**Toy desk vacuum robot: product brief**

**Who it is for and why**
- Children from six, who build it themselves as a first science kit and then use it at their homework desk.
- It looks like a small robot, wanders over the desk by itself and sucks up pencil shavings, eraser crumbs and paper scraps.
- Parents want something that works after the build, so it is used and not put away.

**Volume and price**
- 100,000 a year.
- Shop price about €15. The kit should leave the factory for €4 or less, without cells.

**Size and mass**
- No larger than 120 x 120 mm on the desk and 150 mm high.
- At most 250 g with cells.

**What it must do**
- Take in scraps up to 2 mm thick from a smooth desk.
- Hold at least 12 cm³ and up to 10 g of rubbish, and empty without tools.
- Travel at least 200 mm in a minute on a smooth desk. Steering is not needed.
- Run for at least two hours in all on one set of ordinary alkaline cells, bought in any shop.

**The build**
- The child needs only a small screwdriver, and no push may take more than 40 N.
- Soldering and anything beyond a child's hand is done at the factory.
- A jam must be clearable at home with the same screwdriver.

**Safety**
- Toy standards EN 71-1 and EN 62115 apply.
- The cells can be reached only with a tool, and the screw stays with its door.
- No finger can reach a moving part, also with the rubbish emptied out.
- Whatever covers moving parts stays on under a 90 N pull.
- A short circuit or a jam must not overheat it.

**Surroundings**
- Dry rooms, 10 to 35 °C, with fine dust and crumbs.

**Open**
- Processes and suppliers are the designer's choice.

The designer's answer:

**What the desk and the child ask for**

The toy has to do two jobs, suction and travel, for €4. I budget 195 g with cells, so it weighs 1.9 N. Three things load it: its own shaking, a child's hands, and a 90 N pull on the cover of the moving parts. Heights below are from the desk; the front is the bin's side.

**Decisions**

1. **One motor moves the air and the robot.** Driven wheels lose. At 200 mm a minute a 30 mm wheel turns 2.1 times a minute, and from a motor at 8,300 rpm that is about 3,900:1. A second motor costs money as well. Instead one small DC motor has a shaft out of both ends: an impeller below and an eccentric wheel above. There are no gears, board or sensors. This serves the price most.

2. **Everything stacks on one upright axis.** The fan well's floor is at 40 mm, the torso's floor at 55, the motor from 56.3 to 81.3, and the eccentric wheel from 87.3 to 96.3, under the head's dome. The bin hangs in front and the cells stand behind. The whole is 100 x 100 x 130 mm.

3. **Dirt goes through the fan.** A filter ahead of the fan would keep it clean, but the air would need a second duct from the bin back to the fan, and any leak at the bin would cost suction at the desk. So a straight nozzle rises into the impeller's eye, the fan throws the dirt forward into the bin, and the air leaves upward through foam and the slots of a keyboard-shaped ledge. The price is that scraps meet the blades.
   - The nozzle's lip is 2.5 mm above the desk, and the blades run 3 mm over the well's floor. What gets under the lip also clears the blades.
   - The mouth is 20 x 4.5 mm with round ends, 86 mm². At an estimated 0.6 l/s the air rises at 0.0006 / 0.000086 = 7 m/s.
   - The blade tips run at 0.023 m x 869 rad/s = 20 m/s. I estimate 120 Pa from that, still to be measured.

4. **Shaking becomes travel through leaning fins.** The wheel is 2.2 g mm out of balance, so it pulls 2.2e-6 x 869² = 1.7 N round the circle, near the robot's weight. The robot stands on four fins, moulded in the soles, that lean 20° back to the desk. They dig in when it rocks on to them and slide when it rocks off. Skids 0.3 mm above the desk land before a fin is overbent.

5. **The motor has torque to spare.** I allow 0.7 mN m for air and shaking; stall is 2.5 mN m, 3.6 times as much. The upper bearing carries about 1.7 N x 35 / 25 = 2.4 N, so I ask for sintered bronze bushes. The can sits in a pocket 20 mm deep with four crush ribs, and two clips catch over its end cap.

6. **Two AA cells, on the back.** The motor draws 0.55 A. AAA cells give perhaps 0.8 Ah at that drain, under an hour and a half. AA cells give some 1.7 Ah, about three hours. One cell in each foot would lie lower, but needs two doors, two screws and wires through joints that the child presses together. One upright box has one door, and carries switch, socket and fuse too.

7. **A resettable fuse guards against jams.** It holds 0.75 A and trips at 1.3 A; a stall on fresh cells draws 1.5 A, but one on part-used cells may stay below 1.3 A.

8. **The bin slides on the ledge's rails.** Two sprung detents hold it with about 5 N, against 0.3 N from shaking. A tongue at its floor runs in a slot of the base, so that a push low down can't cock it. The foam lies on its rim as a gasket.

9. **Joints by who opens them.** The torso slides 1.7 mm back under two rigid hooks on the base, and two screws from below lock it. The head snaps on with four square latches, because nobody needs to open it in play. The soles take two pegs and two clips each.

10. **The leads keep clear of the wheel.** They run through a slotted comb whose top is 8 mm below it, then up the back wall. Head and torso pinch the 1.1 mm leads in a 0.7 mm gap where they leave. A keyed two-pole plug joins them to the box.

**Making 100,000 a year**

- Base, torso, head, soles, visor, bin, battery box, cover and lid: injection moulded ABS, walls 1.1 to 1.3 mm in the main, with draft. Printing needs no moulds, but its time per piece doesn't fit this volume and price.
- Base and torso: the holding faces of their snap catches are formed by steel that comes through windows in the floors, so these two large moulds need no slides. The head needs two, for its latches. The bin needs five, for its channels and for the back over its tongue.
- Impeller and eccentric wheel: moulded PP, with draft on blades and rim.
- Filter: open-cell foam, die-cut with its holes in one stroke.
- Contacts: stamped steel strip, nickel plated. Cell springs: coiled wire, nickel plated for solder.
- Bought: motor, capacitor, fuse, slide switch, plug and socket, leads, four 2.2 x 9.5 screws, retaining washer, cells.

**At the factory**

1. Solder the springs to their contacts; fit contacts, socket, fuse, switch and wires in the battery box; screw on the switch cover.
2. Solder the capacitor and leads to the motor and push it into the torso.
3. Press on the impeller from below and the eccentric wheel from above.
4. Press the visor into the head.

**By the child**

1. Press the soles on to the base.
2. Set the torso down, slide it back and drive two screws.
3. Push the foam on to its two pegs.
4. Fit the cells, close the lid and drive its screw.
5. Drop the battery box into its cradle and lay the leads.
6. Press on the head, which covers the wheel, and only then plug in. Slide in the bin.

To clear a jam, take out bin and foam, pull the plug, undo the two lower screws, slide the torso forward and lift it.

**Check against the brief**

- Size: met, 100 x 100 x 130 mm over feet, ledge, lid and crown, against 120 x 120 x 150.
- Mass: to be weighed. The budget is 195 g; adding up the shells gives nearer 223 g, also under 250.
- Scraps of 2 mm: they fit, with 2.2 mm under the lip even when the skids are down. Pick-up is to be tested.
- Bin: met, about 21 cm³ under the foam, 16 of them below the duct, against 12. It slides out by hand at about 5 N. 10 g adds about 5% to the weight.
- Travel: to be tested. I estimate 5 to 15 mm/s, on a wide curve.
- Two hours: to be tested; 1.7 Ah / 0.55 A = 3 h.
- Pushes: to be tested; estimates are 30 N for a sole and 20 N for the head.
- Cells behind a tool, captive screw: met. A screw shuts the lid, and its 2.2 mm thread can't slip out of the washer's 1.8 mm bore.
- Fingers: met by size once the head is on. The plug goes in only after that, because the switch could otherwise start the open wheel under a child's hand. With bin and foam out, the way to the fan is 6.8 mm high; the nozzle is 4.5 mm wide. The fingertip of EN 71-1's probe for children over three is 8.6 mm.
- 90 N pull: not met. Each latch takes 22.5 N, about 31 MPa at its notch. A pull at one ear puts over 45 N and 62 MPa on each of two, and ABS yields near 40, so before release two more screws, from outside, must hold the head instead, and pass a pull at each ear and at the head's front edge. Their place has to be worked out: the head laps the torso by only 5 mm, and its pegs take up the corner posts. The torso covers the impeller and the visor the wheel, so the torso's hooks and screws and the visor's edges have to be worked out for 90 N and pulled too.
- Overheating: not met. A short beyond the fuse trips it; one at the cells' own contacts does not. A stall on part-used cells may not trip it either, so this needs a temperature test, with the cells shorted and the motor stalled on fresh and part-used ones. Before release the fuse must sit between the two cells, where a short across the pair also passes it, and the motor needs a thermal cut-out, at some cost. For the fuse, the strip that bridges the cells has to be parted, and a seat found where a child changing cells can't bend its legs. The cut-out needs a place against the can, which the pocket surrounds, and its temperature has to come from the test. The model that follows still lacks the head's two screws, the fuse between the cells and the cut-out.
- Clearing a jam: to be tested. It takes only two screws, but a wedge of the head stands behind the battery box's tab, so the box has to lean along as the torso slides 1.7 mm forward. The head can't come off first, since its latches are freed through the torso's floor. With screws it can, and then the box lifts out and the torso slides freely.
- €4: not costed. One motor, no gears or board, snap joints and moulds with few slides serve it, but parts, moulds, assembly and the changes above have to be priced before release.
- Build with one small screwdriver, soldering and shaft presses at the factory: met, as all four screws are alike.
- EN 71-1 and EN 62115, dust, and 10 to 35 °C: to be tested.
- Weak spot outside the targets: nothing stops the robot at the desk's edge. Drop tests must show that wheel, fan and cells stay covered, and the buyer has yet to be asked whether it needs an edge stop.

design.py (build123d, millimetres) builds the pieces and their assembly, and ends with product, the parts list, where each made piece names the folder of its shop programs. Its other words: bodies: what moves as one, the first standing still; joins: how the copies of a body hold; joints: a tree, each at 0 in the pose drawn; holds_by: the pair that keeps a setting, or hand, or load; followers: pushed along until they touch; rolls: how it runs on the floor; cables: drawn only; order: each copy with the way it comes from, and how far; show: about six seconds of the product at work; comes_out: pulls right out; along: threaded on before the wire is fixed; limbs: a latch, tab or flap that bends as part of its piece; yearly: how many are made in a year; spec: the ratings, loads, sizes and flows of such a product; drives: what moves each axis; tools: tool points with their payload. Part 1 of 3:

FILE: design.py
"""Toy desk . One motor turns a suction impeller below it and an eccentric wheel above it, which shakes the robot along."""
from functools import cache
from math import cos, radians, sin, tan

from build123d import *

# The shells have their origin on the desk, under the middle of the body.

# Mouldings in general
WALL = 1.3
THIN = 1.2  # small mouldings
RIB = 1.0
DRAFT = 1
DEEP_DRAFT = 0.6  # tall walls
PLAY = 0.2
PRESS = 0.08  # the six edges of a crush peg are this much wider than its hole
SLIP = 0.12  # a locating peg is this much under its hole
BITE = 0.15  # of a crush rib into what it grips
PEG_D = 3
PEG_GRIP = 4.3
BARB, BARB_GAP, BARB_T, BARB_W = 0.9, 0.3, 1.4, 5  # clips catch by 0.6

# Levels
SKIRT_Z = 17  # lower edge of the tub
DECK_Z = 40  # floor of the fan well
CORNER_Z = 41.3  # lower edge of the fists and the torso's front corners
WAIST_Z = 52  # seam of torso and base
FLOOR_Z = 55  # underside of the torso's floor
NECK_Z = 90  # lower edge of the head
RIM_Z = 95
HEIGHT = 130
BOX_Y, BOX_Z = 30, 25  # lower front edge of the battery box

# Body
BODY_X = 34.6  # at the waist
BACK_Y = 33.2
LAP = 1.0  # the torso's skirt over the base's lip
RECESS_X, RECESS_Y = 24.7, 29.9  # channel for the battery box
PEG_X, PEG_FRONT_Y, PEG_BACK_Y = 30.1, -24.8, 28.6  # corner posts
POST = 3.2  # from a peg to the faces of its post
AXIS_Y = -0.7  # motor shaft
TIE_X, TIE_Y, TIE_D = 23, 25, 5.2  # two screws from below hold the torso's rear down, and open the fan well for cleaning
TORSO_SLIDE = 1.7  # the torso is set down this far forward, and slid back under the hooks

# Head: half ellipses (x, front, back, top) about a line just under the neck
DOME_Z = NECK_Z - 1
BROW = 5  # the front of each arch leans back by this much
CROWN = [(0, -37.8, 35.2, 128), (33, -34.9, 35.2, 126)]
HEAD_END = [(35.9, -33.1, 35, 124), (36.9, -22.3, 25, 120)]
HEAD_ROOM_X = 34.45
EAR = [(36.4, -22.6, 25.3, 120.3), (43, -18.6, 21.8, 116.7)]
EAR_Z, EAR_X, EAR_DOME_R = 94.6, 42.8, 150
EAR_NOTCHES = (0.2, 0.35, 0.5, 0.65, 0.8)  # along the arch
BAND = (10, -37.4, 35.8, HEIGHT)
BAND_FOOT_X = 12.5
BAND_LIP_Y, BAND_LIP_Z = -19.6, 120.8
WINDOW_X, WINDOW_TOP_X, WINDOW_TOP_Y, WINDOW_Z = 27.2, 25.4, -14, 99.3
VISOR_X, VISOR_BACK_Y = 28.2, -7
VISOR_PEG_X, VISOR_PEG_Y, VISOR_PEG_Z = 19, -10.6, 120.5
VISOR_STOP_X, VISOR_STOP = 20, [(-32.7, 87), (-32.7, RIM_Z), (-32.05, 98.6), (-31.2, 100), (-29.8, 100), (-29.6, 87)]
LATCH_X, LATCH_Z, LATCH_ROOT_Z, LATCH_T, LATCH_W = 32.65, 85.5, 100, 2.2, 2.6  # four fingers lock the head on
LATCH_Y, LATCH_CATCH, LATCH_PRELOAD = (-11, 11), 0.7, 0.1  # square catches: on with about 20 N, they bear 90 N; a screwdriver frees them through the torso's floor
LATCH_ROOM = 0.2  # past each catch, with the head home on its posts
CHIN, CHIN_H = [(WINDOW_X - 0.8, WINDOW_Z + 0.4), (33.2, DOME_Z)], 0.4  # facet under the visor
EAVE_Y, EAVE_T = 37, 1.5  # over the battery box

# Chest: bowed, and leaning back
CHEST_MID_Y, CHEST_MID_LEAN = -34.2, 6  # at the neck
CHEST_SIDE_Y, CHEST_SIDE_LEAN = -31.8, 3.9
CHEST_CORNER = (2, 1.2)
PLATE = [(56.5, 12, 8, -38.7), (RIM_Z, 20.1, 16.8, -34.1)]  # breastplate: z, half width at foot and face, y of the face
BADGE = [(83.3, 10.6), (RIM_Z + 1, 14)]  # recess in the breastplate: z, half width
SHELF_Z = 86  # top of the air space behind the chest
CHEST_GAP = 2

# Ledge, shaped as a keyboard
LEDGE_X, LEDGE_MID_Y, LEDGE_SIDE_Y, LEDGE_Z = 25.3, -53, -50.8, 47.5
LEDGE_SLOPE = 15
BEAD, LEAD_IN = 0.6, 0.7  # the bead along the front stands out by this much, and runs on as the bin's rails
LEDGE_TOP = Plane((0, -37, 57.8), (1, 0, 0), (0, -sin(radians(LEDGE_SLOPE)), cos(radians(LEDGE_SLOPE))))
KEY_X, KEY_PITCH, KEY_ROWS, KEY = 17, 4.2, (-10.8, -6.9), (3.1, 3.3)
BAR_PITCH, BAR_ROW, BAR = 4.8, -8.1, (3.4, 11.4)
GATE_X, GATE_Y = (13.2, 23.2), (-41, -37.6)
CATCH_Y, CATCH_Z = (-39.7, -37.8), (50.8, 53.6)  # bars under the air gates
RAIL_X, RAIL_H = 27.65, 2.4
LEAF_T, LEAF_ROOT_Y = 1.4, -47.6  # the rails' rear ends are leaf springs
DETENT_Y, DETENT_H, DETENT_CATCH = -39.3, 0.5, 0.35
FILTER_T, FILTER_SQUEEZE = 4, 0.3  # the foam roofs the bin, and is the gasket of its rim
FILTER_Z = CATCH_Z[0] - FILTER_T
FILTER_PEG_X, FILTER_PEG_Y, FILTER_PEG_Z, FILTER_PEG_D, FILTER_HOLE_D = 8.2, -44.5, 45.3, 5, 4

# Arms: (y, z) and a corner radius; their blends are bevels
ARM_X = 42.7
ARM_TOP = [(-29, 59.8), (-21.7, 61.5), (-0.3, 69.4), (8.4, 86.3, 8), (21.8, 86.3, 8)]
ARM_UNDER = [(-45, CORNER_Z), (-29, CORNER_Z), (-21, 43), (-1.2, 49.3), (4, 48.2), (13.6, 54.5), (19.9, 66.5), (22.6, 69.5)]
ELBOW, ELBOW_R = (10.5, 53.5), 9.4
SHOULDER_FACET = Plane((ARM_X, 13.5, 77.2), (0, 0.9, -0.436), (0.96, 0.122, 0.252))
FIST = [(33.4, -28.5), (33.4, -36.6), (39.3, -37.4), (42.9, -31.2), (42.9, -28.5)]  # top finger, (x, y)
FINGER_PITCH, FINGER_STEP = 4.1, 0.3

# Feet: (y, z) and a corner radius
FOOT_X = (25.4, 50)
TOE_Z, HEEL_Z = 9, 16.2
FOOT = [(-44, TOE_Z), (-43.6, 18.8, 7), (-33, 21.6, 6), (3.4, 49, 10), (42.6, 22, 5), (43, TOE_Z)]
FOOT_ROOM = [(-42.65, 5), (-42.25, 17.7, 5.6), (-32.4, 20.3, 7.4), (3.4, 47.2, 8.6), (41.25, 21.2, 3.6), (41.7, 5)]
SEAM_HEEL = [(33, 14.4), (43, HEEL_Z), (60, HEEL_Z)]
SEAM_OUT = [(-60, TOE_Z), (-42.3, TOE_Z), (-42, 17.3, 5.4), (-35.5, 18.8, 3), (-31.4, 16.9), (8, 25), *SEAM_HEEL]
SEAM_IN = [(-60, TOE_Z), (26, TOE_Z), *SEAM_HEEL]
CHEVRON = [(24, 0), (29, 0), (32, -2.5), (38, -2.5), (42, 0), (46.5, 0), (51, -2.5)]  # (x, y)
CHEVRONS_FRONT, CHEVRONS_BACK, CHEVRON_TOE = (-33.5, -23.5, -15, -7.5, 0), (11, 21, 31), -40.4
TREAD_DEPTH = 0.5
SOLE_PEGS = [(38, -30), (38, 29)]
SOLE_PEG_Z, SOLE_PEG_SEAT = 7.5, 1.3  # only the tip is gripped, so that a child presses a sole on with about 30 N
SOLE_CLIP_X, SOLE_CLIP_Y, SOLE_CATCH_Z = 29.2, (-23, 19), 13.5
GLIDE_H, SKID_Y, SKID_GAP = 0.6, (-33, 33), 0.3  # two skids land before the fins are overbent
FIN_X, FIN_Y, FIN_W, FIN_T, FIN_H, FIN_LEAN = 39, (-17, 23.5), 9, 1, 10.7, 20  # it stands on four leaning fins of 3.5 N/mm, which turn the shaking into travel
SOLE = [(-44, TOE_Z), (-43.4, GLIDE_H, 6.5), (36, GLIDE_H, 6), (41.8, 5.5, 8), (43, HEEL_Z)]
SOLE_ROOM = [(-42.8, TOE_Z + 0.5), (-42.25, GLIDE_H + THIN, 5.3), (35.6, GLIDE_H + THIN, 4.8), (40.65, 6.1, 6.8), (41.9, HEEL_Z + 1)]
PANEL = [(-26, 0), (-18.5, 13.7, 4), (8.5, 14.5, 4), (18, 0)]

# Base
TUB_FRONT_Y, TUB_CORNER_Y, TUB_STUB_Y = -33.9, -35.1, -32
WELL_R = 29  # 3 clear of the impeller all round
OUTLET_X, JAMB, LINTEL_Y = 11, 1.3, -29.4  # under the lintel a slot 6.8 high is left, too low for a finger
HOOK_X, HOOK_REACH_Y = (13.5, 22.9), CATCH_Y[1] - 1.4
FRONT_T, APRON_X = 1.7, 13.1  # the front wall, and the flat seat of the bin on it
MOUTH, MOUTH_Z = (20, 4.5), 2.5  # suction slot: what gets under its lip also passes the impeller
CRADLE_Y, CRADLE_R = 45.6, 4
CRADLE_UNDER = [(43, HEEL_Z), (CRADLE_Y, BOX_Z - WALL), (60, BOX_Z - WALL)]

# Bin: (z, half width, y of the back, front corner and front middle, corner facet)
BIN = [(10, 21.4, -34.2, -47.9, -49.6, 5), (LEDGE_Z - PLAY / 2, 24.7, -33.8, LEDGE_SIDE_Y + BEAD, LEDGE_MID_Y + BEAD, 3)]
BIN_NOTCH_X, BIN_BACK_Z = 11.6, FILTER_Z + 0.1
BIN_RECESS = [(13, 9), (10, 19.4), (9.2, 20.8), (7.8, 21.3)]  # half width, z
BIN_HOOK_X, BIN_HOOK_Y = (28.3, 29.7), (-49.8, -36.2)
BIN_PULL = 30
GUIDE_X, GUIDE_L, SILL_L = 6, 12, 3  # a tongue of the bin's floor runs in a slot of the base, so that a push low down can't cock the rails

# Motor: 130 can with a shaft out of both ends
MOTOR_D, MOTOR_FLATS, MOTOR_L, MOTOR_CAP = 20.1, 15.1, 25, 5
MOTOR_BOSS_D, MOTOR_BOSS_H, MOTOR_TAB_X, MOTOR_TAB_H = 6.15, 1.6, 6.6, 3
SHAFT_D, SHAFT_FRONT, SHAFT_BACK = 2, 9, 12
KNURL_D, KNURL_L = 2.04, 4
MOTOR_Z = FLOOR_Z + WALL
POCKET_H, GUSSET_R, CLIP_W, CLIP_Y, CLIP_CATCH = 20, 26, 4.5, 7.7, 0.7
CLIP_ROOM = 0.25  # between the end cap and the barbs
CLIP_Z = MOTOR_Z + MOTOR_L + CLIP_ROOM
HUB_D, HUB_BORE = 5, SHAFT_D - 0.05

# Clips of the soles: x, way of the barb, y, root and barb height
SOLE_CLIPS = [(SOLE_CLIP_X, -1, y, GLIDE_H + THIN, SOLE_CATCH_Z + PLAY) for y in SOLE_CLIP_Y]

# Impeller and eccentric wheel
IMPELLER_R, IMPELLER_Z, DISC_T = 26, FLOOR_Z - 1.5, 1.1
BLADES, BLADE_R, BLADE_H, BLADE_T, BLADE_SWEEP = 9, 23, 9.4, 1.25, 42  # the blades run 3 over the deck
DISH_R, DISH_DEPTH = 8.5, 5.5
DISC_HOLE_D, DISC_HOLE_R, DISC_HOLE_ANGLE = 1.5, 15, -6
INDEX_HOLE_D, INDEX_HOLE_R, INDEX_HOLE_ANGLE = 3, 19.5, 68
ECCENTRIC_R, ECCENTRIC_H, ECCENTRIC_Z = 20, 9, MOTOR_Z + MOTOR_L + 6
LIGHTENING = [(8, 3), (12.3, 4), (16.4, 6)]  # radius and count of the holes
PERFORATED_T = 2  # the thickness of the perforated half sets the unbalance

# Battery box on the back (x across, y up, z toward the lid)
BOX_W, BOX_H, BOX_D, BOX_FLOOR = 49, 73, 15.8, 1.1
BOX_AT = Plane((0, BOX_Y, BOX_Z), (-1, 0, 0), (0, 1, 0)).location
CELL_D, CELL_L = 14.3, 50.3  # IEC LR6 (AA); the bay takes 14.5 x 50.5
CELL_X, CELL_Y, CELL_Z = 15.5, 29.3, 8.4
TROUGH_Y, TROUGH_L = 14, 6  # two short ribs keep each cell at its wall
BAY_Y = 2 * CELL_Y - THIN
LUG_X, LUG_W, LUG_Z, LUG_L = 18, 4, (9, 11.4), 4
TAB_W, TAB_H, TAB_T = 8, 3.3, 1.8
FLUTE_Y, FLUTE_W, FLUTE_L = (39.5, 54), 1.2, 10  # grooves in the sides
TONGUE_W, TONGUE_L = 18, 2.6
LID_Y, LID_SLIDE = BAY_Y + THIN / 2, TONGUE_L + 0.4
SCREW_D, SCREW_L, SCREW_HEAD_D, PILOT_D, CLEAR_D = 2.2, 9.5, 4.2, 1.7, 2.4  # 2.2 pan head screws for plastics
LID_SCREW_Y, LID_SCREW_Z, LID_BOSS_Z = -3.7, 15.1, 3.6
COVER_SCREW_Y, COVER_SCREW_Z = 68.2, 5
KEEPER = (1.8, 4, 0.4)  # washer that keeps the lid's screw captive: bore, outside, thickness
BOSS_D = 7
FITTING_Y = BOX_H - 1.5  # tops of the switch and the socket
SWITCH, SWITCH_X, SWITCH_Z = (12.7, 6.9, 8), -12, 12.3
SWITCH_LEVER, SWITCH_TRAVEL, SWITCH_PITCH, PIN_L = (4, 3, 4), 4, 4.7, 3.2
SOCKET, SOCKET_X, SOCKET_Z = (5.9, 4.5, 6), 12, 13.5  # two poles at 2.0 pitch, as JST PH
PLUG, POLE_PITCH = (4.7, 3.3, 9), 2
LEAD_D, LEAD_Y, LEAD_Z = 1.1, 23.8, 104.8  # way of the motor's leads
COMB_Y, COMB_Z, COMB_SLOT = 18.6, 75, 1  # a slot holds them down, clear of the eccentric wheel
GRIP_Y, GRIP_GAP = (27.8, 29.1), 0.7  # head and torso pinch them where they leave
FUSE_D, FUSE_T, FUSE_PITCH, FUSE_LEG_D, FUSE_AT = 6.9, 3, 5, 0.5, (SWITCH_X, 65.5, 4.8)  # it hangs on its legs, 1.5 or more from any wall

# Contacts for two AA cells
STRIP_T, STRIP_W, STRIP_R = 0.3, 6, 1.0
ROOT_X, JOGGLE, JOGGLE_L, PLATE_END_X = 8, 1.3, 2.4, CELL_X + 2.9
TAG_X, TAG_L, TAG_HOLE_D, STRIP_HOLE_D = 1.3, 6.5, 1.2, 1.5
STRIP_HOLE_X, TAG_HOLE_Y = 5, 1.4 - TAG_L
POST_X, POST_W, BUTTRESS_X = 5.1, 2.2, 2.9
CONTACT_Y = 26.5  # from the middle of the bay to a contact's root
POLE_Y = CONTACT_Y + JOGGLE - STRIP_T / 2  # and to the face of its plate
COIL_WIRE, COIL_D, COIL_TURNS, COIL_FREE = 0.5, 5, 3, 7.5  # 5 N on a usual cell, 3 N on the shortest; it goes solid without taking a set
COIL_L = 2 * POLE_Y - CELL_L
PIP_R, SHOULDER_H = 3.1, 0.6  # shoulders at each plus plate keep a reversed cell off it
MARK, MARK_X, MARK_Y = (4.4, 1, 0.4), 3.6, 13  # polarity marks: length, stroke, height
TAG_Y = CELL_Y + CONTACT_Y + TAG_L - 0.4


def lean(height, angle=DEEP_DRAFT):
    return height * tan(radians(angle))


def side_x(z):
    return BODY_X - lean(z - WAIST_Z)


def back_y(z):
    return BACK_Y - lean(z - WAIST_Z)


def outline(points, plane=Plane.XY):
    """A face through points; a third number rounds that corner."""
    anticlockwise = sum(a[0] * b[1] - a[1] * b[0] for a, b in zip(points, [*points[1:], points[0]])) > 0
    with BuildSketch(plane) as sketch:
        Polygon(*[p[:2] for p in points[::1 if anticlockwise else -1]], align=None)
        for p in points:
            if len(p) > 2:
                fillet(sketch.vertices().sort_by_distance((p[0], p[1], 0))[0], p[2])
    return sketch.sketch.face()


def both_sides(points):
    """A symmetric outline from its right half."""
    return [*points, *[(-p[0], *p[1:]) for p in reversed(points)]]


def ruled(*sections):
    with BuildPart() as solid:
        loft(sections, ruled=True)
    return solid.part


def prism(points, z0, z1, draft=0):
    """An upright prism that narrows from z0 toward z1."""
    with BuildPart() as solid:
        extrude(outline(points if z1 > z0 else [(p[0], -p[1], *p[2:]) for p in points], Plane((0, 0, z0), (1, 0, 0), (0, 0, z1 - z0))), abs(z1 - z0), taper=draft)
    return solid.part


def block(x, y, z, draft=0):
    """A box over three ranges that narrows toward the second z."""
    return prism([(x[0], y[0]), (x[1], y[0]), (x[1], y[1]), (x[0], y[1])], *z, draft)


def across(points, x0, x1):
    """A side outline (y, z) drawn out from x0 to x1."""
    with BuildPart() as solid:
        extrude(outline(points, Plane.YZ.offset(x0)), x1 - x0, dir=(1, 0, 0))
    return solid.part


def lengthwise(points, y0, y1):
    """A front outline (x, z) drawn out from y0 to y1."""
    with BuildPart() as solid:
        extrude(outline(points, Plane.XZ.offset(-y0)), y1 - y0, dir=(0, 1, 0))
    return solid.part


def under(line, x0, x1, z=-30):
    """All that lies under a line in the side view."""
    return across([*line, (line[-1][0], z), (line[0][0], z)], x0, x1)


def turned(points, x=0, y=0):
    """An outline (r, z) turned about an upright axis."""
    with BuildPart() as solid:
        revolve(outline([(x + p[0], *p[1:]) for p in points], Plane.XZ.offset(-y)), Axis((x, y, 0), (0, 0, 1)))
    return solid.part


def pin(x, y, d, z0, z1, draft=0):
    """A round pin that narrows from z0 toward z1."""
    return turned([(0, z0), (d / 2, z0), (d / 2 - lean(abs(z1 - z0), draft), z1), (0, z1)], x, y)


def peg(x, y, d, tip_z, root_z, crush=True):
    """A peg for a hole of d: a lead-in, a seat that slips in or whose six edges crush like a knurl, then draft."""
    way, r = (1 if root_z > tip_z else -1), (d + PRESS if crush else d - SLIP) / 2
    root = r + lean(abs(root_z - tip_z) - PEG_GRIP, 0.7)
    with BuildPart() as solid:
        add(turned([(0, tip_z), (r - 0.4, tip_z), (r, tip_z + way * 0.5), (r, tip_z + way * PEG_GRIP), (root, root_z), (0, root_z)], x, y))
        if crush:
            with Locations((x, y, tip_z + way * (PEG_GRIP / 2 - 0.3))):
                with PolarLocations(0.9 * r + 0.5, 6):
                    Box(1, d, PEG_GRIP + 0.4, mode=Mode.SUBTRACT)
    return solid.part


def crush_rib(x, y, angle, z0, z1, depth=0.9):
    """An upright V rib on a wall; its crest stands at x, y, points along angle and has a lead-in at the top."""
    section = lambda z, back, half: outline([(-back, 0), (-depth, half), (-depth, -half)], Plane.XY.offset(z))
    half, lead_z = 0.8 * depth, z1 - 2 * depth
    rib_ = ruled(section(z0, 0, half + lean(lead_z - z0, DRAFT)), section(lead_z, 0, half), section(z1, depth - 0.2, 0.2))
    return rib_.rotate(Axis.Z, angle).translate((x, y, 0))


def peg_hole(x, y, d, mouth_z, floor_z):
    """A hole with a lead-in and a straight seat; beyond the seat it has draft."""
    way, r = (1 if floor_z > mouth_z else -1), d / 2
    end = r - lean(abs(floor_z - mouth_z) - PEG_GRIP + 0.3, 0.7)
    return turned([(0, mouth_z), (r + 0.3, mouth_z), (r, mouth_z + way * 0.3), (r, mouth_z + way * (PEG_GRIP - 0.3)), (end, floor_z), (0, floor_z)], x, y)


def clip_window(x, way, y, root_z, barb_z, grow=0):
    """Where steel comes up through the floor to form a clip's barb."""
    inner, half = lean(barb_z - root_z + 3) + grow, BARB_W / 2 + 0.5 + grow
    return block(sorted((x - way * inner, x + way * (1.9 + grow))), (y - half, y + half), (root_z - 3, barb_z + grow), DEEP_DRAFT)


def clip(x, way, y, root_z, barb_z):
    """A sprung clip, whose stem the window trims to x; its barb points along way."""
    top = barb_z + 2.8
    side = [(-BARB_T - lean(top - root_z), root_z), (BARB, root_z), (BARB, barb_z + 0.4), (-0.2, top), (-BARB_T, top)]
    with BuildPart() as solid:
        add(lengthwise([(x + way * u, z) for u, z in side], y - BARB_W, y + BARB_W))
        add(block((x - 5, x + 5), (y - BARB_W / 2, y + BARB_W / 2), (root_z, top + 1), DEEP_DRAFT), mode=Mode.INTERSECT)
    return solid.part


def pair(solid):
    """A feature of the right side, and its mirror image."""
    return [solid, solid.mirror(Plane.YZ)]


def bowed(z, half, mid_y, side_y, rear, corner=(0, 0)):
    """A level section with a bowed front and bevelled front corners; rear is the right half of its back."""
    front = [(half - corner[0], side_y), *([(half, side_y + corner[1])] if corner[0] else [])]
    with BuildSketch(Plane.XY.offset(z)) as sketch:
        with BuildLine():
            ThreePointArc((-front[0][0], side_y), (0, mid_y), front[0])
            Polyline(*both_sides([*front, *rear]))
        make_face()
    return sketch.sketch.face()


# ---------------------------------------------------------------- head and visor

def arch(x, front, back, top, inset=0):
    """Half an ellipse across the head."""
    front, back, high = front + inset, back - inset, 2 * (top - inset) - DOME_Z
    with BuildSketch(Plane.YZ.offset(x)) as sketch:
        with BuildLine():
            Bezier((front, DOME_Z), (front + BROW * (back - front) / 70, high), (back, high), (back, DOME_Z), weights=[1, 1 / 3, 1 / 3, 1])
            Line((back, DOME_Z), (front, DOME_Z))
        make_face()
    return sketch.sketch.face()


@cache
def barrel(inset=0):
    mid, end = CROWN
    with BuildPart() as solid:
        loft([arch(-end[0], *end[1:], inset), arch(*mid, inset), arch(*end, inset)])
    return solid.part


def head_room(grow=0):
    inset = WALL - grow
    with BuildPart() as room:
        add(barrel(inset))
        add(pair(ruled(arch(*CROWN[1], inset), arch(*HEAD_END[0], inset + 0.2))))
        add(block((-HEAD_ROOM_X - grow, HEAD_ROOM_X + grow), (-50, 50), (DOME_Z, HEIGHT), DEEP_DRAFT), mode=Mode.INTERSECT)
        add(band(inset, BAND_LIP_Y + 4, 22))
    return room.part


def band(inset, y0, y1):
    """The raised band over the crown."""
    foot = CROWN[0][1:]
    top_x, foot_x = BAND[0] - inset / 2, BAND_FOOT_X - inset / 2
    with BuildPart() as solid:
        add(ruled(arch(-foot_x, *foot, inset + 0.5), arch(-top_x, *BAND[1:], inset), arch(top_x, *BAND[1:], inset), arch(foot_x, *foot, inset + 0.5)))
        add(across([(y0 - 3, NECK_Z + 3), (y0, BAND_LIP_Z), (y0 + 5, HEIGHT + 1), (y1, HEIGHT + 1), (y1 + 3, NECK_Z + 3)], -20, 20), mode=Mode.INTERSECT)
    return solid.part


def ear(inset=0):
    with BuildPart() as solid:
        add(ruled(arch(EAR[0][0] - 1, *EAR[0][1:], inset - 0.55), arch(*EAR[1], inset)))
        with Locations((EAR_X - EAR_DOME_R, (EAR[0][1] + EAR[0][2]) / 2, EAR_Z - 3)):
            Sphere(EAR_DOME_R - inset, rotation=(0, 0, 180), mode=Mode.INTERSECT)
    return solid.part


def ear_room(grow=0):
    """The hollow of an ear, open below, and the space under it."""
    x = HEAD_END[0][0] - 0.1 - grow
    with BuildPart() as room:
        add(ear(WALL - grow))
        add(block((30, 50), (EAR[0][1] - 0.4 - grow, EAR[0][2] + 0.4 + grow), (DOME_Z - 1, EAR_Z + grow), 2))
        add(block((x, 60), (-40, 40), (DOME_Z - 1, HEIGHT), DEEP_DRAFT), mode=Mode.INTERSECT)
    return room.part


def window():
    plan = [(WINDOW_X - 0.4, -45), (WINDOW_X - 0.4, -29), (WINDOW_TOP_X - 1, WINDOW_TOP_Y - 1.4, 3), (BAND_FOOT_X + 0.6, WINDOW_TOP_Y - 1.4), (BAND[0] + 1.2, BAND_LIP_Y - 1.2)]
    with BuildPart() as cut:
        add(ruled(outline(both_sides(plan), Plane.XY.offset(WINDOW_Z - 1)),
                  outline(both_sides([(p[0] + dx, p[1] + 1.6, *p[2:]) for p, dx in zip(plan, (1.2, 1.2, 1.2, -1.2, -1.2))]), Plane.XY.offset(HEIGHT + 1))))
        add(lengthwise(both_sides([(WINDOW_X - 0.5, WINDOW_Z, 3), (WINDOW_X + 3, HEIGHT + 2)]), -50, 0), mode=Mode.INTERSECT)
    return cut.part


def head_notches(grow=0):
    """Openings in the back of the head for the battery box and the motor's leads."""
    return [block((-RECESS_X - 0.2 - grow, RECESS_X + 0.2 + grow), (26, 60), (DOME_Z - 1, BOX_Z + BOX_H + grow), DRAFT),
            block((-TAB_W / 2 - 0.4 - grow, TAB_W / 2 + 0.4 + grow), (26, 60), (DOME_Z - 1, BOX_Z + BOX_H + 0.3 + grow), DRAFT),
            block((-SOCKET_X - 2.6 - grow, -SOCKET_X + 2.6 + grow), (26, 60), (DOME_Z - 1, LEAD_Z + 1.3 + grow), DRAFT)]


@cache
def make_head():
    with BuildPart() as head:
        add(barrel())
        add(pair(ruled(arch(*CROWN[1]), *[arch(*row) for row in HEAD_END])))
        add(band(0, BAND_LIP_Y, 40))
        add(pair(ear()))
        with BuildPart():
            add(barrel(-CHIN_H))
            add(lengthwise(both_sides(CHIN), -50, -25), mode=Mode.INTERSECT)
        add(prism(both_sides([(RECESS_X, 28), (RECESS_X, EAVE_Y, 1.5)]), BOX_Z + BOX_H, BOX_Z + BOX_H + EAVE_T, 2))
        add(pair(ear_notches()), mode=Mode.SUBTRACT)
        add(head_room(), mode=Mode.SUBTRACT)
        add(pair(ear_room()), mode=Mode.SUBTRACT)
        add(window(), mode=Mode.SUBTRACT)
        add(head_notches(), mode=Mode.SUBTRACT)
        split(bisect_by=Plane.XY.offset(NECK_Z))
        add([*pair(head_pegs()), head_grips()])
    return head.part


def ear_notches():
    """Shallow nicks across the rim of an ear."""
    rims = [arch(*row).edges().sort_by(SortBy.LENGTH)[-1] for row in EAR]
    with BuildPart() as nicks:
        for place in EAR_NOTCHES:
            foot_, tip = (rim @ place for rim in rims)
            way = tip - foot_
            out = way.cross(rims[0] % place).normalized()
            with Locations(Plane(foot_ + way * 0.6 + out * (1.2 if out.X > 0 else -1.2), z_dir=way)):
                Cylinder(1.5, way.length * 0.85)
    return nicks.part


def latch(y):
    """A finger that hangs from the crown; its square notch takes a bead on the torso's side wall, and presses on it."""
    x, z, deep = LATCH_X, LATCH_Z, LATCH_CATCH
    tip, wall = z - 3.2, HEAD_ROOM_X + 0.9
    side = [(x - LATCH_T, tip), (x - 1.1, tip), (x, z - 0.7), (x, z), (x - deep, z), (x - deep, z + 1.3), (x, z + 3.1),
            (x + lean(LATCH_ROOT_Z - z), LATCH_ROOT_Z), (wall, LATCH_ROOT_Z), (wall, HEIGHT), (x - LATCH_T - lean(HEIGHT - tip), HEIGHT)]
    half = LATCH_W / 2 + lean(HEIGHT - z)
    with BuildPart() as finger:
        add(lengthwise(side, y - LATCH_W, y + LATCH_W))
        add(block((20, 40), (y - half, y + half), (HEIGHT, tip - 1), DEEP_DRAFT), mode=Mode.INTERSECT)
    return finger.part


def head_grips():
    """Three wedges that close on the battery box's tab, and a tooth that pinches the motor's leads."""
    low, top = BOX_Z + BOX_H + 0.4, BOX_Z + BOX_H + TAB_H
    x, y = TAB_W / 2 - BITE / 2, BOX_Y + TAB_T - BITE / 2
    with BuildPart() as grips:
        with BuildPart():
            add(pair(lengthwise([(x + 0.7, low), (x + 1.7, low), (x + 1.9, top + 8), (x - 0.2, top + 8), (x, top - 1)], BOX_Y - 1, EAVE_Y)))
            add(block((-TAB_W, TAB_W), (BOX_Y + 0.1, EAVE_Y), (top + 8, low), DRAFT), mode=Mode.INTERSECT)
        with BuildPart():
            add(across([(y + 0.8, low), (EAVE_Y, low), (EAVE_Y, top + 5), (y - 0.2, top + 5), (y, top)], -1, 1))
            add(block((-0.7, 0.7), (BOX_Y, EAVE_Y), (top + 5, low), DRAFT), mode=Mode.INTERSECT)
        add(block((-SOCKET_X - LEAD_D - 0.1, -SOCKET_X + LEAD_D + 0.1), (GRIP_Y[0] - 0.2, GRIP_Y[1]), (LEAD_Z + 8, LEAD_Z + GRIP_GAP / 2), DRAFT))
        add(barrel(WALL / 2), mode=Mode.INTERSECT)
    return grips.part


def head_pegs():
    """Pegs for the torso and the visor, and the latches; the ribs land on the torso's corner posts."""
    with BuildPart() as pegs:
        add([latch(y) for y in LATCH_Y])
        for y in (PEG_FRONT_Y, PEG_BACK_Y):
            add(peg(PEG_X, y, PEG_D, RIM_Z - PEG_GRIP, HEIGHT, crush=False))
            add(block((PEG_X, HEAD_ROOM_X + 0.9), (y - 0.7, y + 0.7), (RIM_Z + 18, RIM_Z), 0.7))
        add(peg(VISOR_PEG_X, VISOR_PEG_Y, PEG_D, VISOR_PEG_Z, HEIGHT))
        with BuildPart(mode=Mode.INTERSECT):
            add(barrel(WALL / 2))
            add(ruled(arch(*CROWN[1], WALL / 2), arch(*HEAD_END[0], WALL / 2)))
            add(block((0, BODY_X), (-20, 20), (WAIST_Z, RIM_Z)))
    return pegs.part


@cache
def make_visor():
    with BuildPart() as visor:
        add(barrel(WALL + 0.05))
        add(barrel(WALL + 0.05 + THIN), mode=Mode.SUBTRACT)
        with BuildPart():
            add(pair(pin(VISOR_PEG_X, VISOR_PEG_Y, PEG_D + 2 * THIN, HEIGHT, VISOR_PEG_Z + 0.5, DRAFT)))  # collars
            add(barrel(WALL + THIN / 2), mode=Mode.INTERSECT)
        add(block((-VISOR_X, VISOR_X), (-50, VISOR_BACK_Y + 0.4), (RIM_Z + PLAY, HEIGHT), DEEP_DRAFT), mode=Mode.INTERSECT)
        add(pair(pin(VISOR_PEG_X, VISOR_PEG_Y, PEG_D, VISOR_PEG_Z, HEIGHT)), mode=Mode.SUBTRACT)
    return visor.part


# ---------------------------------------------------------------- torso

def chest_y(z):
    """The chest's outer face: in the middle, and at its corners."""
    return CHEST_MID_Y + lean(z - NECK_Z, CHEST_MID_LEAN), CHEST_SIDE_Y + lean(z - NECK_Z, CHEST_SIDE_LEAN)


def plate_y(z):
    """The breastplate's face."""
    (z0, *_, y0), (z1, *_, y1) = PLATE
    return y0 + (z - z0) * (y1 - y0) / (z1 - z0)


def chest(z0, z1, inset, half, rear_y):
    """The body behind the chest's face, set in by inset."""
    return ruled(*[bowed(z, half(z), *[y + inset for y in chest_y(z)], [(half(z), rear_y(z))]) for z in (z0, z1)])


def partition(z, behind):
    """The wall behind the chest: y in the middle and at its ends."""
    return [y + WALL + CHEST_GAP + behind + lean(SHELF_Z - z) for y in chest_y(SHELF_Z)]


def chest_room(grow=0):
    """The air space between chest and partition, open below."""
    with BuildPart() as room:
        add(chest(CORNER_Z - 1, SHELF_Z + grow, WALL - grow, lambda z: side_x(z) - 1.6 + grow, lambda z: -20))
        rows = ((FLOOR_Z, PLATE[0][2] + grow), (BADGE[0][0] - WALL + grow, PLATE[0][2] - 0.5 + grow))
        add(ruled(*[outline(both_sides([(x, plate_y(z) + WALL - grow), (x + 1, -20)]), Plane.XY.offset(z)) for z, x in rows]))  # it cores out the breastplate
        add(ruled(*[bowed(z, BODY_X, *partition(z, grow), [(BODY_X, 0)]) for z in (CORNER_Z - 2, SHELF_Z + 1)]), mode=Mode.SUBTRACT)
    return room.part


def torso_room():
    def section(z):
        x, back, s = side_x(RIM_Z) - THIN - lean(RIM_Z - z), RECESS_Y - 1.6 - lean(RIM_Z - z), lean(RIM_Z - z)
        post = PEG_X - POST - s
        front = [y + s for y in partition(RIM_Z, RIB + 0.1)]
        return bowed(z, post, front[0], front[1] - 0.7, [(post, PEG_FRONT_Y + POST + s), (x, PEG_FRONT_Y + POST + s), (x, PEG_BACK_Y - POST - s), (post, PEG_BACK_Y - POST - s), (post, back)])

    mid, side = chest_y(RIM_Z)
    with BuildPart() as room:
        add(ruled(section(MOTOR_Z), section(RIM_Z + 1)))
        add(ruled(*[bowed(z, x - s, mid + THIN + s, side + THIN + s, [(x - s, PEG_FRONT_Y - POST + 0.4 - s), (PEG_X - POST - 1, PEG_FRONT_Y - POST + 0.4 - s), (PEG_X - POST - 1, -20)])
                    for z, s, x in ((SHELF_Z + WALL, 0.15, 32.4), (RIM_Z + 1, 0, 32.4))]))
    return room.part


def torso_underside(grow=0):
    """The room that the base's rim takes, inside the skirts."""
    with BuildPart() as room:
        add(chest(CORNER_Z - 1, FLOOR_Z + grow, WALL + 0.3 - grow, lambda z: side_x(z) - LAP + grow, lambda z: 60))
        add(block((-BODY_X - 0.6, BODY_X + 0.6), (TUB_STUB_Y - 0.6 - grow, 60), (CORNER_Z - 5, WAIST_Z + grow), DRAFT))
    return room.part


def ledge(inset=0):
    """The ledge's body, behind its bead; with an inset, the room in it."""
    z = LEDGE_Z - bool(inset)
    rear = -31 if inset else -32.5
    with BuildPart() as solid:
        add(ruled(*[bowed(h, LEDGE_X - inset - s, LEDGE_MID_Y + BEAD + inset + s, LEDGE_SIDE_Y + BEAD + inset + s, [(LEDGE_X - inset - s, rear)], (1.6, 1.2)) for h in (z, 62) for s in [lean(h - LEDGE_Z, 2)]]))
        split(bisect_by=LEDGE_TOP.offset(-inset), keep=Keep.BOTTOM)
        if not inset:
            top = solid.faces().sort_by(Axis(LEDGE_TOP.origin, LEDGE_TOP.z_dir))[-1]
            chamfer(top.edges().sort_by(Axis.Y)[:-1], 0.9)
    return solid.part


def bead():
    """The bead along the ledge's front; its bevelled ends lead the bin on to the rails."""
    rows = ((0, BEAD / 2, BEAD), (LEAD_IN, 0, 0), (RAIL_H - LEAD_IN, 0.02, 0.02), (RAIL_H, BEAD / 2, BEAD))
    return ruled(*[bowed(LEDGE_Z + z, RAIL_X, LEDGE_MID_Y + mid, LEDGE_SIDE_Y + 0.4 + side, [(RAIL_X, LEAF_ROOT_Y)], (1, 1)) for z, mid, side in rows])


def lintel():
    """It shuts the top of the fan's outlet, and bears on the jambs at both ends."""
    return block((-OUTLET_X + 0.1, OUTLET_X - 0.1), (partition(FLOOR_Z, 0)[0] + 0.35, LINTEL_Y), (FLOOR_Z, FILTER_Z), DEEP_DRAFT)


def cheek():
    """The ledge's side wall runs on to the base's front wall, where it stops the torso's slide."""
    with BuildPart() as solid:
        add(block((LEDGE_X - WALL - 0.3, LEDGE_X + 0.2), (TUB_FRONT_Y - 2.4, TUB_FRONT_Y + lean(70 - FLOOR_Z)), (70, LEDGE_Z), DEEP_DRAFT))
        add(chest(CORNER_Z, SHELF_Z, WALL / 2, lambda z: side_x(z) - 1.6, lambda z: -20), mode=Mode.INTERSECT)
    return solid.part


def keyboard():
    with BuildPart() as keys:
        with BuildSketch(LEDGE_TOP.offset(-0.1)):
            with Locations(*[(x, row) for x in (-KEY_X, KEY_X) for row in KEY_ROWS]):
                with GridLocations(KEY_PITCH, 0, 3, 1):
                    Rectangle(*KEY)
            with Locations((0, BAR_ROW)):
                with GridLocations(BAR_PITCH, 0, 4, 1):
                    Rectangle(*BAR)
        extrude(amount=1.0, taper=LEDGE_SLOPE + 5)
    return keys.part


def air_slots():
    """The exhaust: two gates, and slots between the bars and the keys."""
    z = (62, 52)
    slots = pair(block(GATE_X, GATE_Y, (62, CATCH_Z[1]), DEEP_DRAFT))
    slots += [block((x - 0.7, x + 0.7), (-49.6, -40.2), z, DEEP_DRAFT) for x in (-BAR_PITCH, 0, BAR_PITCH)]
    for x in (KEY_X - KEY_PITCH / 2, KEY_X + KEY_PITCH / 2):
        slots += pair(block((x - 0.62, x + 0.62), (-48.5, -42), z, DEEP_DRAFT))
    return slots


def rail():
    """One of the bin's rails, behind the bead; it springs and carries the detent."""
    inner, top = RAIL_X - LEAF_T, RAIL_X + DETENT_H
    plan = [(RAIL_X, LEAF_ROOT_Y), (RAIL_X, DETENT_Y - 1.7), (top, DETENT_Y - 0.5), (top, DETENT_Y),
            (RAIL_X, DETENT_Y + 0.7), (inner, DETENT_Y + 0.7), (inner, LEAF_ROOT_Y)]
    return prism(plan, LEDGE_Z, LEDGE_Z + RAIL_H)


def arm_slab(points, x, edge=0.9):
    """Relief on the torso's side that stands out to x at the elbow, with a bevelled edge."""
    face = Plane((x + lean(ELBOW[1]), 0, 0), (0, 1, 0), (cos(radians(DEEP_DRAFT)), 0, sin(radians(DEEP_DRAFT))))
    with BuildPart() as slab:
        extrude(outline(points, face), x - BODY_X + 1.2, dir=-face.z_dir)
        if edge:
            chamfer(slab.faces().sort_by(Axis.X)[-1].edges(), edge)
    return slab.part


def fist_plan(grow):
    shifts = [(-0.8, 0), (-0.8, -1), (0.2, -1), (0.5, -0.5), (0.5, 0)]
    return [(x + u * grow, y + v * grow) for (x, y), (u, v) in zip(FIST, shifts)]


def arm():
    wrist, cuff, crook = ARM_TOP[:3]
    low = CORNER_Z - 3
    with BuildPart() as solid:
        add(arm_slab([(wrist[0], low), *ARM_TOP, (ARM_TOP[-1][0] + 0.6, low)], ARM_X))
        split(bisect_by=SHOULDER_FACET, keep=Keep.BOTTOM)
        root = [(y + u, z + v, *[r + 1 for r in round_]) for (y, z, *round_), (u, v) in zip(ARM_TOP, [(0, 1.5), (-0.5, 2), (-2.2, 2), (-2.6, 1.6), (-0.3, 1.6)])]
        add(arm_slab([(wrist[0], low), *root, (root[-1][0] + 0.6, low)], BODY_X + 2.6, 2.5))  # blend into the body
        add(arm_slab([(cuff[0] - 2, low), (cuff[0] - 1.7, cuff[1] - 2), (crook[0] - 0.3, crook[1] - 1), (ELBOW[0] - 1, ELBOW[1] + 2), (ELBOW[0], low)], ARM_X + 0.5, 0.4))  # forearm
        y, z = ELBOW
        add(arm_slab([(y - ELBOW_R - 0.3, low), (y - ELBOW_R, z + ELBOW_R, ELBOW_R - 0.4), (y + ELBOW_R, z + ELBOW_R, ELBOW_R - 0.4), (y + ELBOW_R + 0.3, low)], ARM_X + 1.6))
        add(arm_slab([(wrist[0] - 0.8, low), (wrist[0] - 0.3, wrist[1] + 0.6), (cuff[0], cuff[1] + 0.7), (cuff[0] + 0.4, low)], ARM_X + 1.1))  # cuff
        add(across([(-18, 62), (-17.8, 63.6), (-3.5, 68.9), (-3, 67.6)], BODY_X + 1.6, ARM_X - 2))  # panel on the forearm
        for k in range(4):
            z, grow = CORNER_Z + k * FINGER_PITCH, (3 - k) * FINGER_STEP
            add(ruled(*[outline(fist_plan(g), Plane.XY.offset(h)) for h, g in ((z, grow + 0.05), (z + FINGER_PITCH - 0.6, grow), (z + FINGER_PITCH, grow - FINGER_STEP + 0.05))]))
        z = CORNER_Z + 4 * FINGER_PITCH
        add(prism([(33.6, -27), (33.6, -35.8), (38, -36.2), (40.2, -32), (40.2, -27)], z, z + 3.2, 18))  # thumb
    return solid.part


def arm_room(grow=0):
    """The hollow of an arm, open below, and the space under it."""
    inset = WALL - grow
    low = CORNER_Z - 4
    top = [(y + u * inset, z + v * inset, *[r - inset for r in round_]) for (y, z, *round_), (u, v) in zip(ARM_TOP, [(0, -1), (0.3, -1), (0.7, -0.8), (0.6, -1), (-1, -1)])]
    with BuildPart() as room:
        add(arm_slab([(top[0][0] - 0.4, low), *top, (top[-1][0] + 0.6, low)], ARM_X - inset + 0.2, 0))
        split(bisect_by=SHOULDER_FACET.offset(-inset), keep=Keep.BOTTOM)
        add(prism([(33, -27), (33, -35.6 - grow), (38.9 + grow, -36.3 - grow), (41.5 + grow, -31.6 - grow), (41.5 + grow, -27)], low, CORNER_Z + 4 * FINGER_PITCH - inset, DRAFT))
        add(block((33, 38.6 + grow), (-34.6 - grow, -28), (CORNER_Z + 3 * FINGER_PITCH, CORNER_Z + 4 * FINGER_PITCH + 1.5 + grow), 5))
        add(under([(y, z + grow) for y, z in ARM_UNDER], 30, 60))
        add(block((BODY_X + 0.1 - grow, 70), (-60, 60), (low, RIM_Z), DEEP_DRAFT), mode=Mode.INTERSECT)
    return room.part


def can_section(z, grow):
    """The motor's outline, with room round it."""
    with BuildSketch(Plane((0, AXIS_Y, z))) as sketch:
        Circle(MOTOR_D / 2 + grow)
        Rectangle(2 * MOTOR_D, MOTOR_FLATS + 2 * grow, mode=Mode.INTERSECT)
    return sketch.sketch.face()


def motor_windows(grow=0):
    """Where steel comes up through the floor to form the barbs of the motor's clips; the can covers both holes."""
    tip = MOTOR_FLATS / 2 - CLIP_CATCH
    return [block((-CLIP_W / 2 - 0.3 - grow, CLIP_W / 2 + 0.3 + grow), sorted((AXIS_Y + s * (tip - 1.2 - grow), AXIS_Y + s * (CLIP_Y + grow))), (FLOOR_Z - 1, CLIP_Z + grow), DEEP_DRAFT) for s in (-1, 1)]


def motor_seat():
    """A gusseted pocket whose crush ribs grip the whole can, and two clips that press on the end cap and catch over it."""
    top, barb, tip = MOTOR_Z + POCKET_H, CLIP_Z, MOTOR_FLATS / 2 - CLIP_CATCH
    r = MOTOR_D / 2
    with BuildPart() as seat:
        add(ruled(can_section(MOTOR_Z, PLAY + 1.65), can_section(top, PLAY + 1.25)))
        add(pair(floor_rib([(r, top - 3), (r + 2.5, top - 3), (GUSSET_R, MOTOR_Z + 1)], 0, AXIS_Y, 0)))
        for angle in (90, -90):
            add(pair(floor_rib([(tip, top - 6), (r, top - 6), (GUSSET_R - 2, MOTOR_Z + 1)], CLIP_W + 1, AXIS_Y, angle)))
        add(ruled(can_section(MOTOR_Z, PLAY / 4), can_section(top, PLAY + 0.25)), mode=Mode.SUBTRACT)
        add(block((-CLIP_W / 2 - 1.9, CLIP_W / 2 + 1.9), (-20, 20), (top + 1, MOTOR_Z - 1), DEEP_DRAFT), mode=Mode.SUBTRACT)
        for angle in (38, 142, 218, 322):
            add(crush_rib((r - BITE) * cos(radians(angle)), AXIS_Y + (r - BITE) * sin(radians(angle)), angle + 180, MOTOR_Z, top - 0.2))
        side = [(CLIP_Y - 0.4, MOTOR_Z), (CLIP_Y + 1.8, MOTOR_Z), (CLIP_Y + 1.3, barb + 3), (CLIP_Y + 0.2, barb + 3), (tip, barb + 0.5), (tip, barb), (CLIP_Y - 0.4, barb)]
        with BuildPart():
            for s in (-1, 1):
                add(across([(AXIS_Y + s * y, z) for y, z in side], -CLIP_W, CLIP_W))
            add(block((-CLIP_W / 2 - 0.2, CLIP_W / 2 + 0.2), (-20, 20), (MOTOR_Z, barb + 4), DEEP_DRAFT), mode=Mode.INTERSECT)
    return seat.part


def floor_rib(crest, x, y, angle):
    """A drafted rib on the torso's floor that runs from x, y along angle; crest is its upper edge (distance, z)."""
    with BuildPart() as solid:
        add(lengthwise([(crest[0][0], MOTOR_Z), *crest, (crest[-1][0] + 0.2, MOTOR_Z)], -WALL, WALL))
        add(block((0, BODY_X), (-0.7, 0.7), (MOTOR_Z, RIM_Z), DEEP_DRAFT), mode=Mode.INTERSECT)
    return solid.part.rotate(Axis.Z, angle).translate((x, y, 0))


def lead_grips():
    """A slotted comb that keeps the leads under the eccentric wheel, and the saddle in which the head pinches them."""
    x, half = -SOCKET_X, LEAD_D + 0.15
    with BuildPart() as grips:
        add(block((x - 3.4, x + 2.4), (COMB_Y - 0.9, COMB_Y + 0.9), (MOTOR_Z, COMB_Z + 4), DEEP_DRAFT))
        add(block((x - 3.4, x - 1.9), (COMB_Y, RECESS_Y - 0.9), (MOTOR_Z, COMB_Z), DEEP_DRAFT))
        slot = COMB_SLOT / 2
        add(lengthwise([(x + u, z) for u, z in both_sides([(slot, COMB_Z), (slot + 0.03, COMB_Z + 3), (slot + 0.6, COMB_Z + 4.2)])], COMB_Y - 1, COMB_Y + 1), mode=Mode.SUBTRACT)
        add(block((x - half - 1.7, x + half + 1.7), (GRIP_Y[0] - 0.5, GRIP_Y[1] + 0.5), (MOTOR_Z, LEAD_Z + 1.2), DEEP_DRAFT))
        add(block((x - half - 0.05, x + half + 0.05), (LEAD_Y, BOX_Y), (LEAD_Z + 2, LEAD_Z - GRIP_GAP / 2), DRAFT), mode=Mode.SUBTRACT)
    return grips.part


def tie_core(grow=0):
    """The hole that cores out a screw boss from above."""
    return pin(TIE_X, TIE_Y, TIE_D - 2 * THIN + 2 * grow, MOTOR_Z + 1, DECK_Z + SCREW_L + THIN - grow, DRAFT)


def tie_boss():
    """A boss that stands on the base's deck and takes a screw from below."""
    with BuildPart() as boss:
        add(pin(TIE_X, TIE_Y, TIE_D + 2 * lean(FLOOR_Z - DECK_Z), FLOOR_Z, DECK_Z, DEEP_DRAFT))
        add(peg_hole(TIE_X, TIE_Y, PILOT_D, DECK_Z, DECK_Z + SCREW_L), mode=Mode.SUBTRACT)
    return boss.part


def latch_windows(grow=0):
    """Where steel comes up through the floor to form the square undersides of the beads."""
    x, y = (LATCH_X - 2.3 - grow, LATCH_X + 0.6 + grow), LATCH_W + 0.6 + grow
    return [window for at in LATCH_Y for window in pair(block(x, (at - y, at + y), (FLOOR_Z - 1, LATCH_Z + LATCH_ROOM + grow), DEEP_DRAFT))]


def torso_catches():
    """The beads for the head's latches, a stop behind the visor's lower edge, and a rib on which the battery box bears."""
    x, z = LATCH_X - LATCH_CATCH - LATCH_PRELOAD, LATCH_Z
    with BuildPart() as catches:
        for y in LATCH_Y:
            add(lengthwise([(x, z - 1), (x, z + 1), (x + 1.3, z + 3.9), (x + 1.3, z - 1)], y - LATCH_W, y + LATCH_W))
        add(crush_rib(LUG_X, BOX_Y, 90, FLOOR_Z + 1, RIM_Z - 1))
        with BuildPart():
            add(across(VISOR_STOP, VISOR_STOP_X - 1, VISOR_STOP_X + 1))
            add(block((VISOR_STOP_X - 0.7, VISOR_STOP_X + 0.7), (-40, -20), (SHELF_Z, HEIGHT), DEEP_DRAFT), mode=Mode.INTERSECT)
    return catches.part


def post_cores(grow=0):
    """Pockets that core out the corner posts from below."""
    x = (PEG_X - 2.3 - grow, PEG_X + 3 + grow)
    return [core for y, front, back in ((PEG_FRONT_Y, 2.5, 2.3), (PEG_BACK_Y, 2.3, 3.1))
            for core in pair(block(x, (y - front - grow, y + back + grow), (FLOOR_Z - 1, SHELF_Z + 2 + grow), DEEP_DRAFT))]


def filter_peg():
    """A hollow peg that carries the foam against a rib; its tip passes the bin's notch, and stops a bin that is offered back to front."""
    x, y, r, tip, top = FILTER_PEG_X, FILTER_PEG_Y, FILTER_PEG_D / 2, FILTER_PEG_Z, LEDGE_Z + 11
    with BuildPart() as solid:
        add(turned([(0, tip), (r - 0.6, tip), (r - 0.1, tip + 1), (r + 0.05, top), (0, top)], x, y))
        add(block((x - 0.7, x + 0.7), (y - 4.5, y + 5), (top, CATCH_Z[0]), DEEP_DRAFT))
        add(pin(x, y, FILTER_PEG_D - 2 * THIN, tip, CATCH_Z[0] + 2.5, DEEP_DRAFT), mode=Mode.SUBTRACT)
        split(bisect_by=LEDGE_TOP.offset(-WALL / 2), keep=Keep.BOTTOM)
    return solid.part

@cache
def make_torso():
    with BuildPart() as torso:
        add(ruled(*[bowed(z, side_x(z), *chest_y(z), [(side_x(z), back_y(z) - 1), (side_x(z) - 1, back_y(z))], CHEST_CORNER) for z in (CORNER_Z, RIM_Z)]))
        add(ruled(*[outline(both_sides([(face, y), (foot + (foot - face) / 2, y + 2.2)]), Plane.XY.offset(z)) for z, foot, face, y in PLATE]))
        add(ruled(*[outline(both_sides([(x + 1.5, plate_y(z) - 1), (x - 0.5, plate_y(z) + 0.7)]), Plane.XY.offset(z)) for z, x in BADGE]), mode=Mode.SUBTRACT)
        add(block((-LEDGE_X - 0.05, LEDGE_X + 0.05), (-60, -20), (CORNER_Z - 1, LEDGE_Z)), mode=Mode.SUBTRACT)
        add([ledge(), bead(), keyboard(), *pair(rail()), *pair(arm())])
        add(block((-RECESS_X - 0.5, RECESS_X + 0.5), (RECESS_Y - 0.45, 60), (RIM_Z + 1, FLOOR_Z - 1), DEEP_DRAFT), mode=Mode.SUBTRACT)
        for room in (torso_room(), torso_underside(), chest_room(), ledge(WALL), *pair(arm_room()), *post_cores()):
            add(room, mode=Mode.SUBTRACT)
        # Bars for the base's hooks, each between two cheeks
        with BuildPart():
            add(pair(block((GATE_X[0] - RIB, LEDGE_X - 1), CATCH_Y, (CATCH_Z[0], 60))))
            split(bisect_by=LEDGE_TOP.offset(-WALL / 2), keep=Keep.BOTTOM)
        add(air_slots(), mode=Mode.SUBTRACT)
        add([*pair(filter_peg()), *pair(cheek()), lintel(), *pair(tie_boss())])
        add(pair(torso_catches()))
        add([*latch_windows(), *pair(tie_core())], mode=Mode.SUBTRACT)
        add([motor_seat(), lead_grips()])
        add([pin(0, AXIS_Y, MOTOR_BOSS_D + 0.15, FLOOR_Z - 1, MOTOR_Z + 1), *motor_windows()], mode=Mode.SUBTRACT)
        add([peg_hole(x, y, PEG_D, RIM_Z, RIM_Z - PEG_GRIP - 1) for x in (-PEG_X, PEG_X) for y in (PEG_FRONT_Y, PEG_BACK_Y)], mode=Mode.SUBTRACT)
    return torso.part


def filter_outline():
    """Larger than its room all round: it presses on the ledge's walls, the bin's front, the base's front wall and, with its tab, the lintel."""
    x, tab, s = LEDGE_X - WALL + FILTER_SQUEEZE, OUTLET_X + FILTER_SQUEEZE, FILTER_SQUEEZE
    mid, side = (y + BEAD + WALL - s for y in (LEDGE_MID_Y, LEDGE_SIDE_Y))
    rear, lintel_y = TUB_FRONT_Y + 0.1 + s, partition(FLOOR_Z, 0)[0] + 0.45 + s
    return both_sides([(4, mid), (13, mid + 0.7), (x - 2, side), (x, side + 1.6), (x, rear), (tab, rear), (tab, lintel_y)])


def make_filter():
    with BuildPart() as pad:
        extrude(outline(filter_outline()), FILTER_T)
        with Locations((0, FILTER_PEG_Y)):
            with GridLocations(2 * FILTER_PEG_X, 0, 2, 1):
                Hole(FILTER_HOLE_D / 2)
    return pad.part


# ---------------------------------------------------------------- base and soles

def foot():
    with BuildPart() as solid:
        add(across(FOOT, FOOT_X[0] - 1, FOOT_X[1] + 0.1))
        rim = solid.faces().sort_by(Axis.X)[-1].edges().filter_by(lambda e: e.center().Z > TOE_Z + 0.1)
        chamfer(rim, 1)
        add(block((0, FOOT_X[1]), (-60, 60), (TOE_Z, WAIST_Z), DEEP_DRAFT), mode=Mode.INTERSECT)
    return solid.part


def treaded_foot():
    with BuildPart() as solid:
        add(foot())
        with BuildPart(mode=Mode.SUBTRACT):
            for y, way in [*[(y, 1) for y in CHEVRONS_FRONT], *[(y, -1) for y in CHEVRONS_BACK]]:
                line = [(u, y + way * v) for u, v in CHEVRON]
                add(prism([*line, *[(u, v + 1.1) for u, v in reversed(line)]], SKIRT_Z, WAIST_Z))
            add(across([(y, z - TREAD_DEPTH, *r) for y, z, *r in FOOT], 20, 55), mode=Mode.SUBTRACT)
        with BuildPart():  # the lugs on the toe stand proud
            add(across([(y - 0.35, z + 0.35 * (z > TOE_Z), *r) for y, z, *r in FOOT], FOOT_X[0] - 1, FOOT_X[1] - 1.3))
            add(prism([*[(u, CHEVRON_TOE + 1.6 * v) for u, v in CHEVRON], (CHEVRON[-1][0], -50), (CHEVRON[0][0], -50)], TOE_Z, WAIST_Z), mode=Mode.INTERSECT)
    return solid.part


def foot_room(grow=0):
    """The hollow of a foot and of the tub above it, open below."""
    x0, x1, roof = FOOT_X[0] + WALL + 0.2 - grow, FOOT_X[1] - WALL + grow, DECK_Z - WALL + grow
    grown = [(y + (grow if y > 0 else -grow), z + 2 * grow, *r) for y, z, *r in FOOT_ROOM]
    with BuildPart() as room:
        add(across(grown, x0 - 1, x1 + 1))
        with BuildPart(mode=Mode.INTERSECT):
            add(block((x0 - 0.35, x1 + 0.1), (-60, 60), (0, roof), DEEP_DRAFT))
            add(block((BODY_X - 0.7 - grow, x1 + 0.1), (-60, 60), (0, WAIST_Z), DEEP_DRAFT))
        add(block((x0 - 0.35 + lean(SKIRT_Z - 1), BODY_X - WALL + 0.3 + grow), (TUB_CORNER_Y + WALL - 0.3 - grow, BACK_Y - WALL + 0.3 + grow), (SKIRT_Z - 1, roof), DEEP_DRAFT))
        add(block((PEG_X - POST + THIN - grow, PEG_X + 2.3 + grow), (PEG_BACK_Y - POST + THIN - grow, BACK_Y - WALL - 0.2 + grow), (roof - 1, FLOOR_Z - WALL + grow), DEEP_DRAFT))
    return room.part


def tunnel(grow=0):
    """The space between the feet: before the tub, under its deck and under the cradle."""
    x = FOOT_X[0] + 0.3 + grow
    front = TUB_FRONT_Y + lean(CATCH_Z[1]) + grow
    with BuildPart() as room:
        add(block((-30, 30), (-70, front), (0, CATCH_Z[1] + grow), DEEP_DRAFT))
        add(block((-30, 30), (TUB_FRONT_Y + WALL - 0.2 - grow, RECESS_Y - WALL + 0.2 + grow), (0, DECK_Z - WALL + grow), DEEP_DRAFT))
        add(block((-30, 30), (-40, 0), (0, SKIRT_Z + grow)))
        add(block((-30, 30), (0, 70), (0, BOX_Z - WALL + grow)))
        add(block((-x, x), (-80, 80), (0, FLOOR_Z), DEEP_DRAFT), mode=Mode.INTERSECT)
    return room.part


def nozzle(inset=0):
    """The flat suction pipe's outside; with an inset, its bore, which is nearly parallel, so that the air keeps its speed."""
    low, high = (MOUTH_Z - 1, DECK_Z + 0.5) if inset else (MOUTH_Z, DECK_Z - 0.5)
    sections = []
    for z in (low, high):
        with BuildSketch(Plane((0, AXIS_Y, z))) as section:
            SlotOverall(*[size + 2 * (THIN - inset + lean(z - MOUTH_Z)) for size in MOUTH])
        sections.append(section.sketch.face())
    return ruled(*sections)
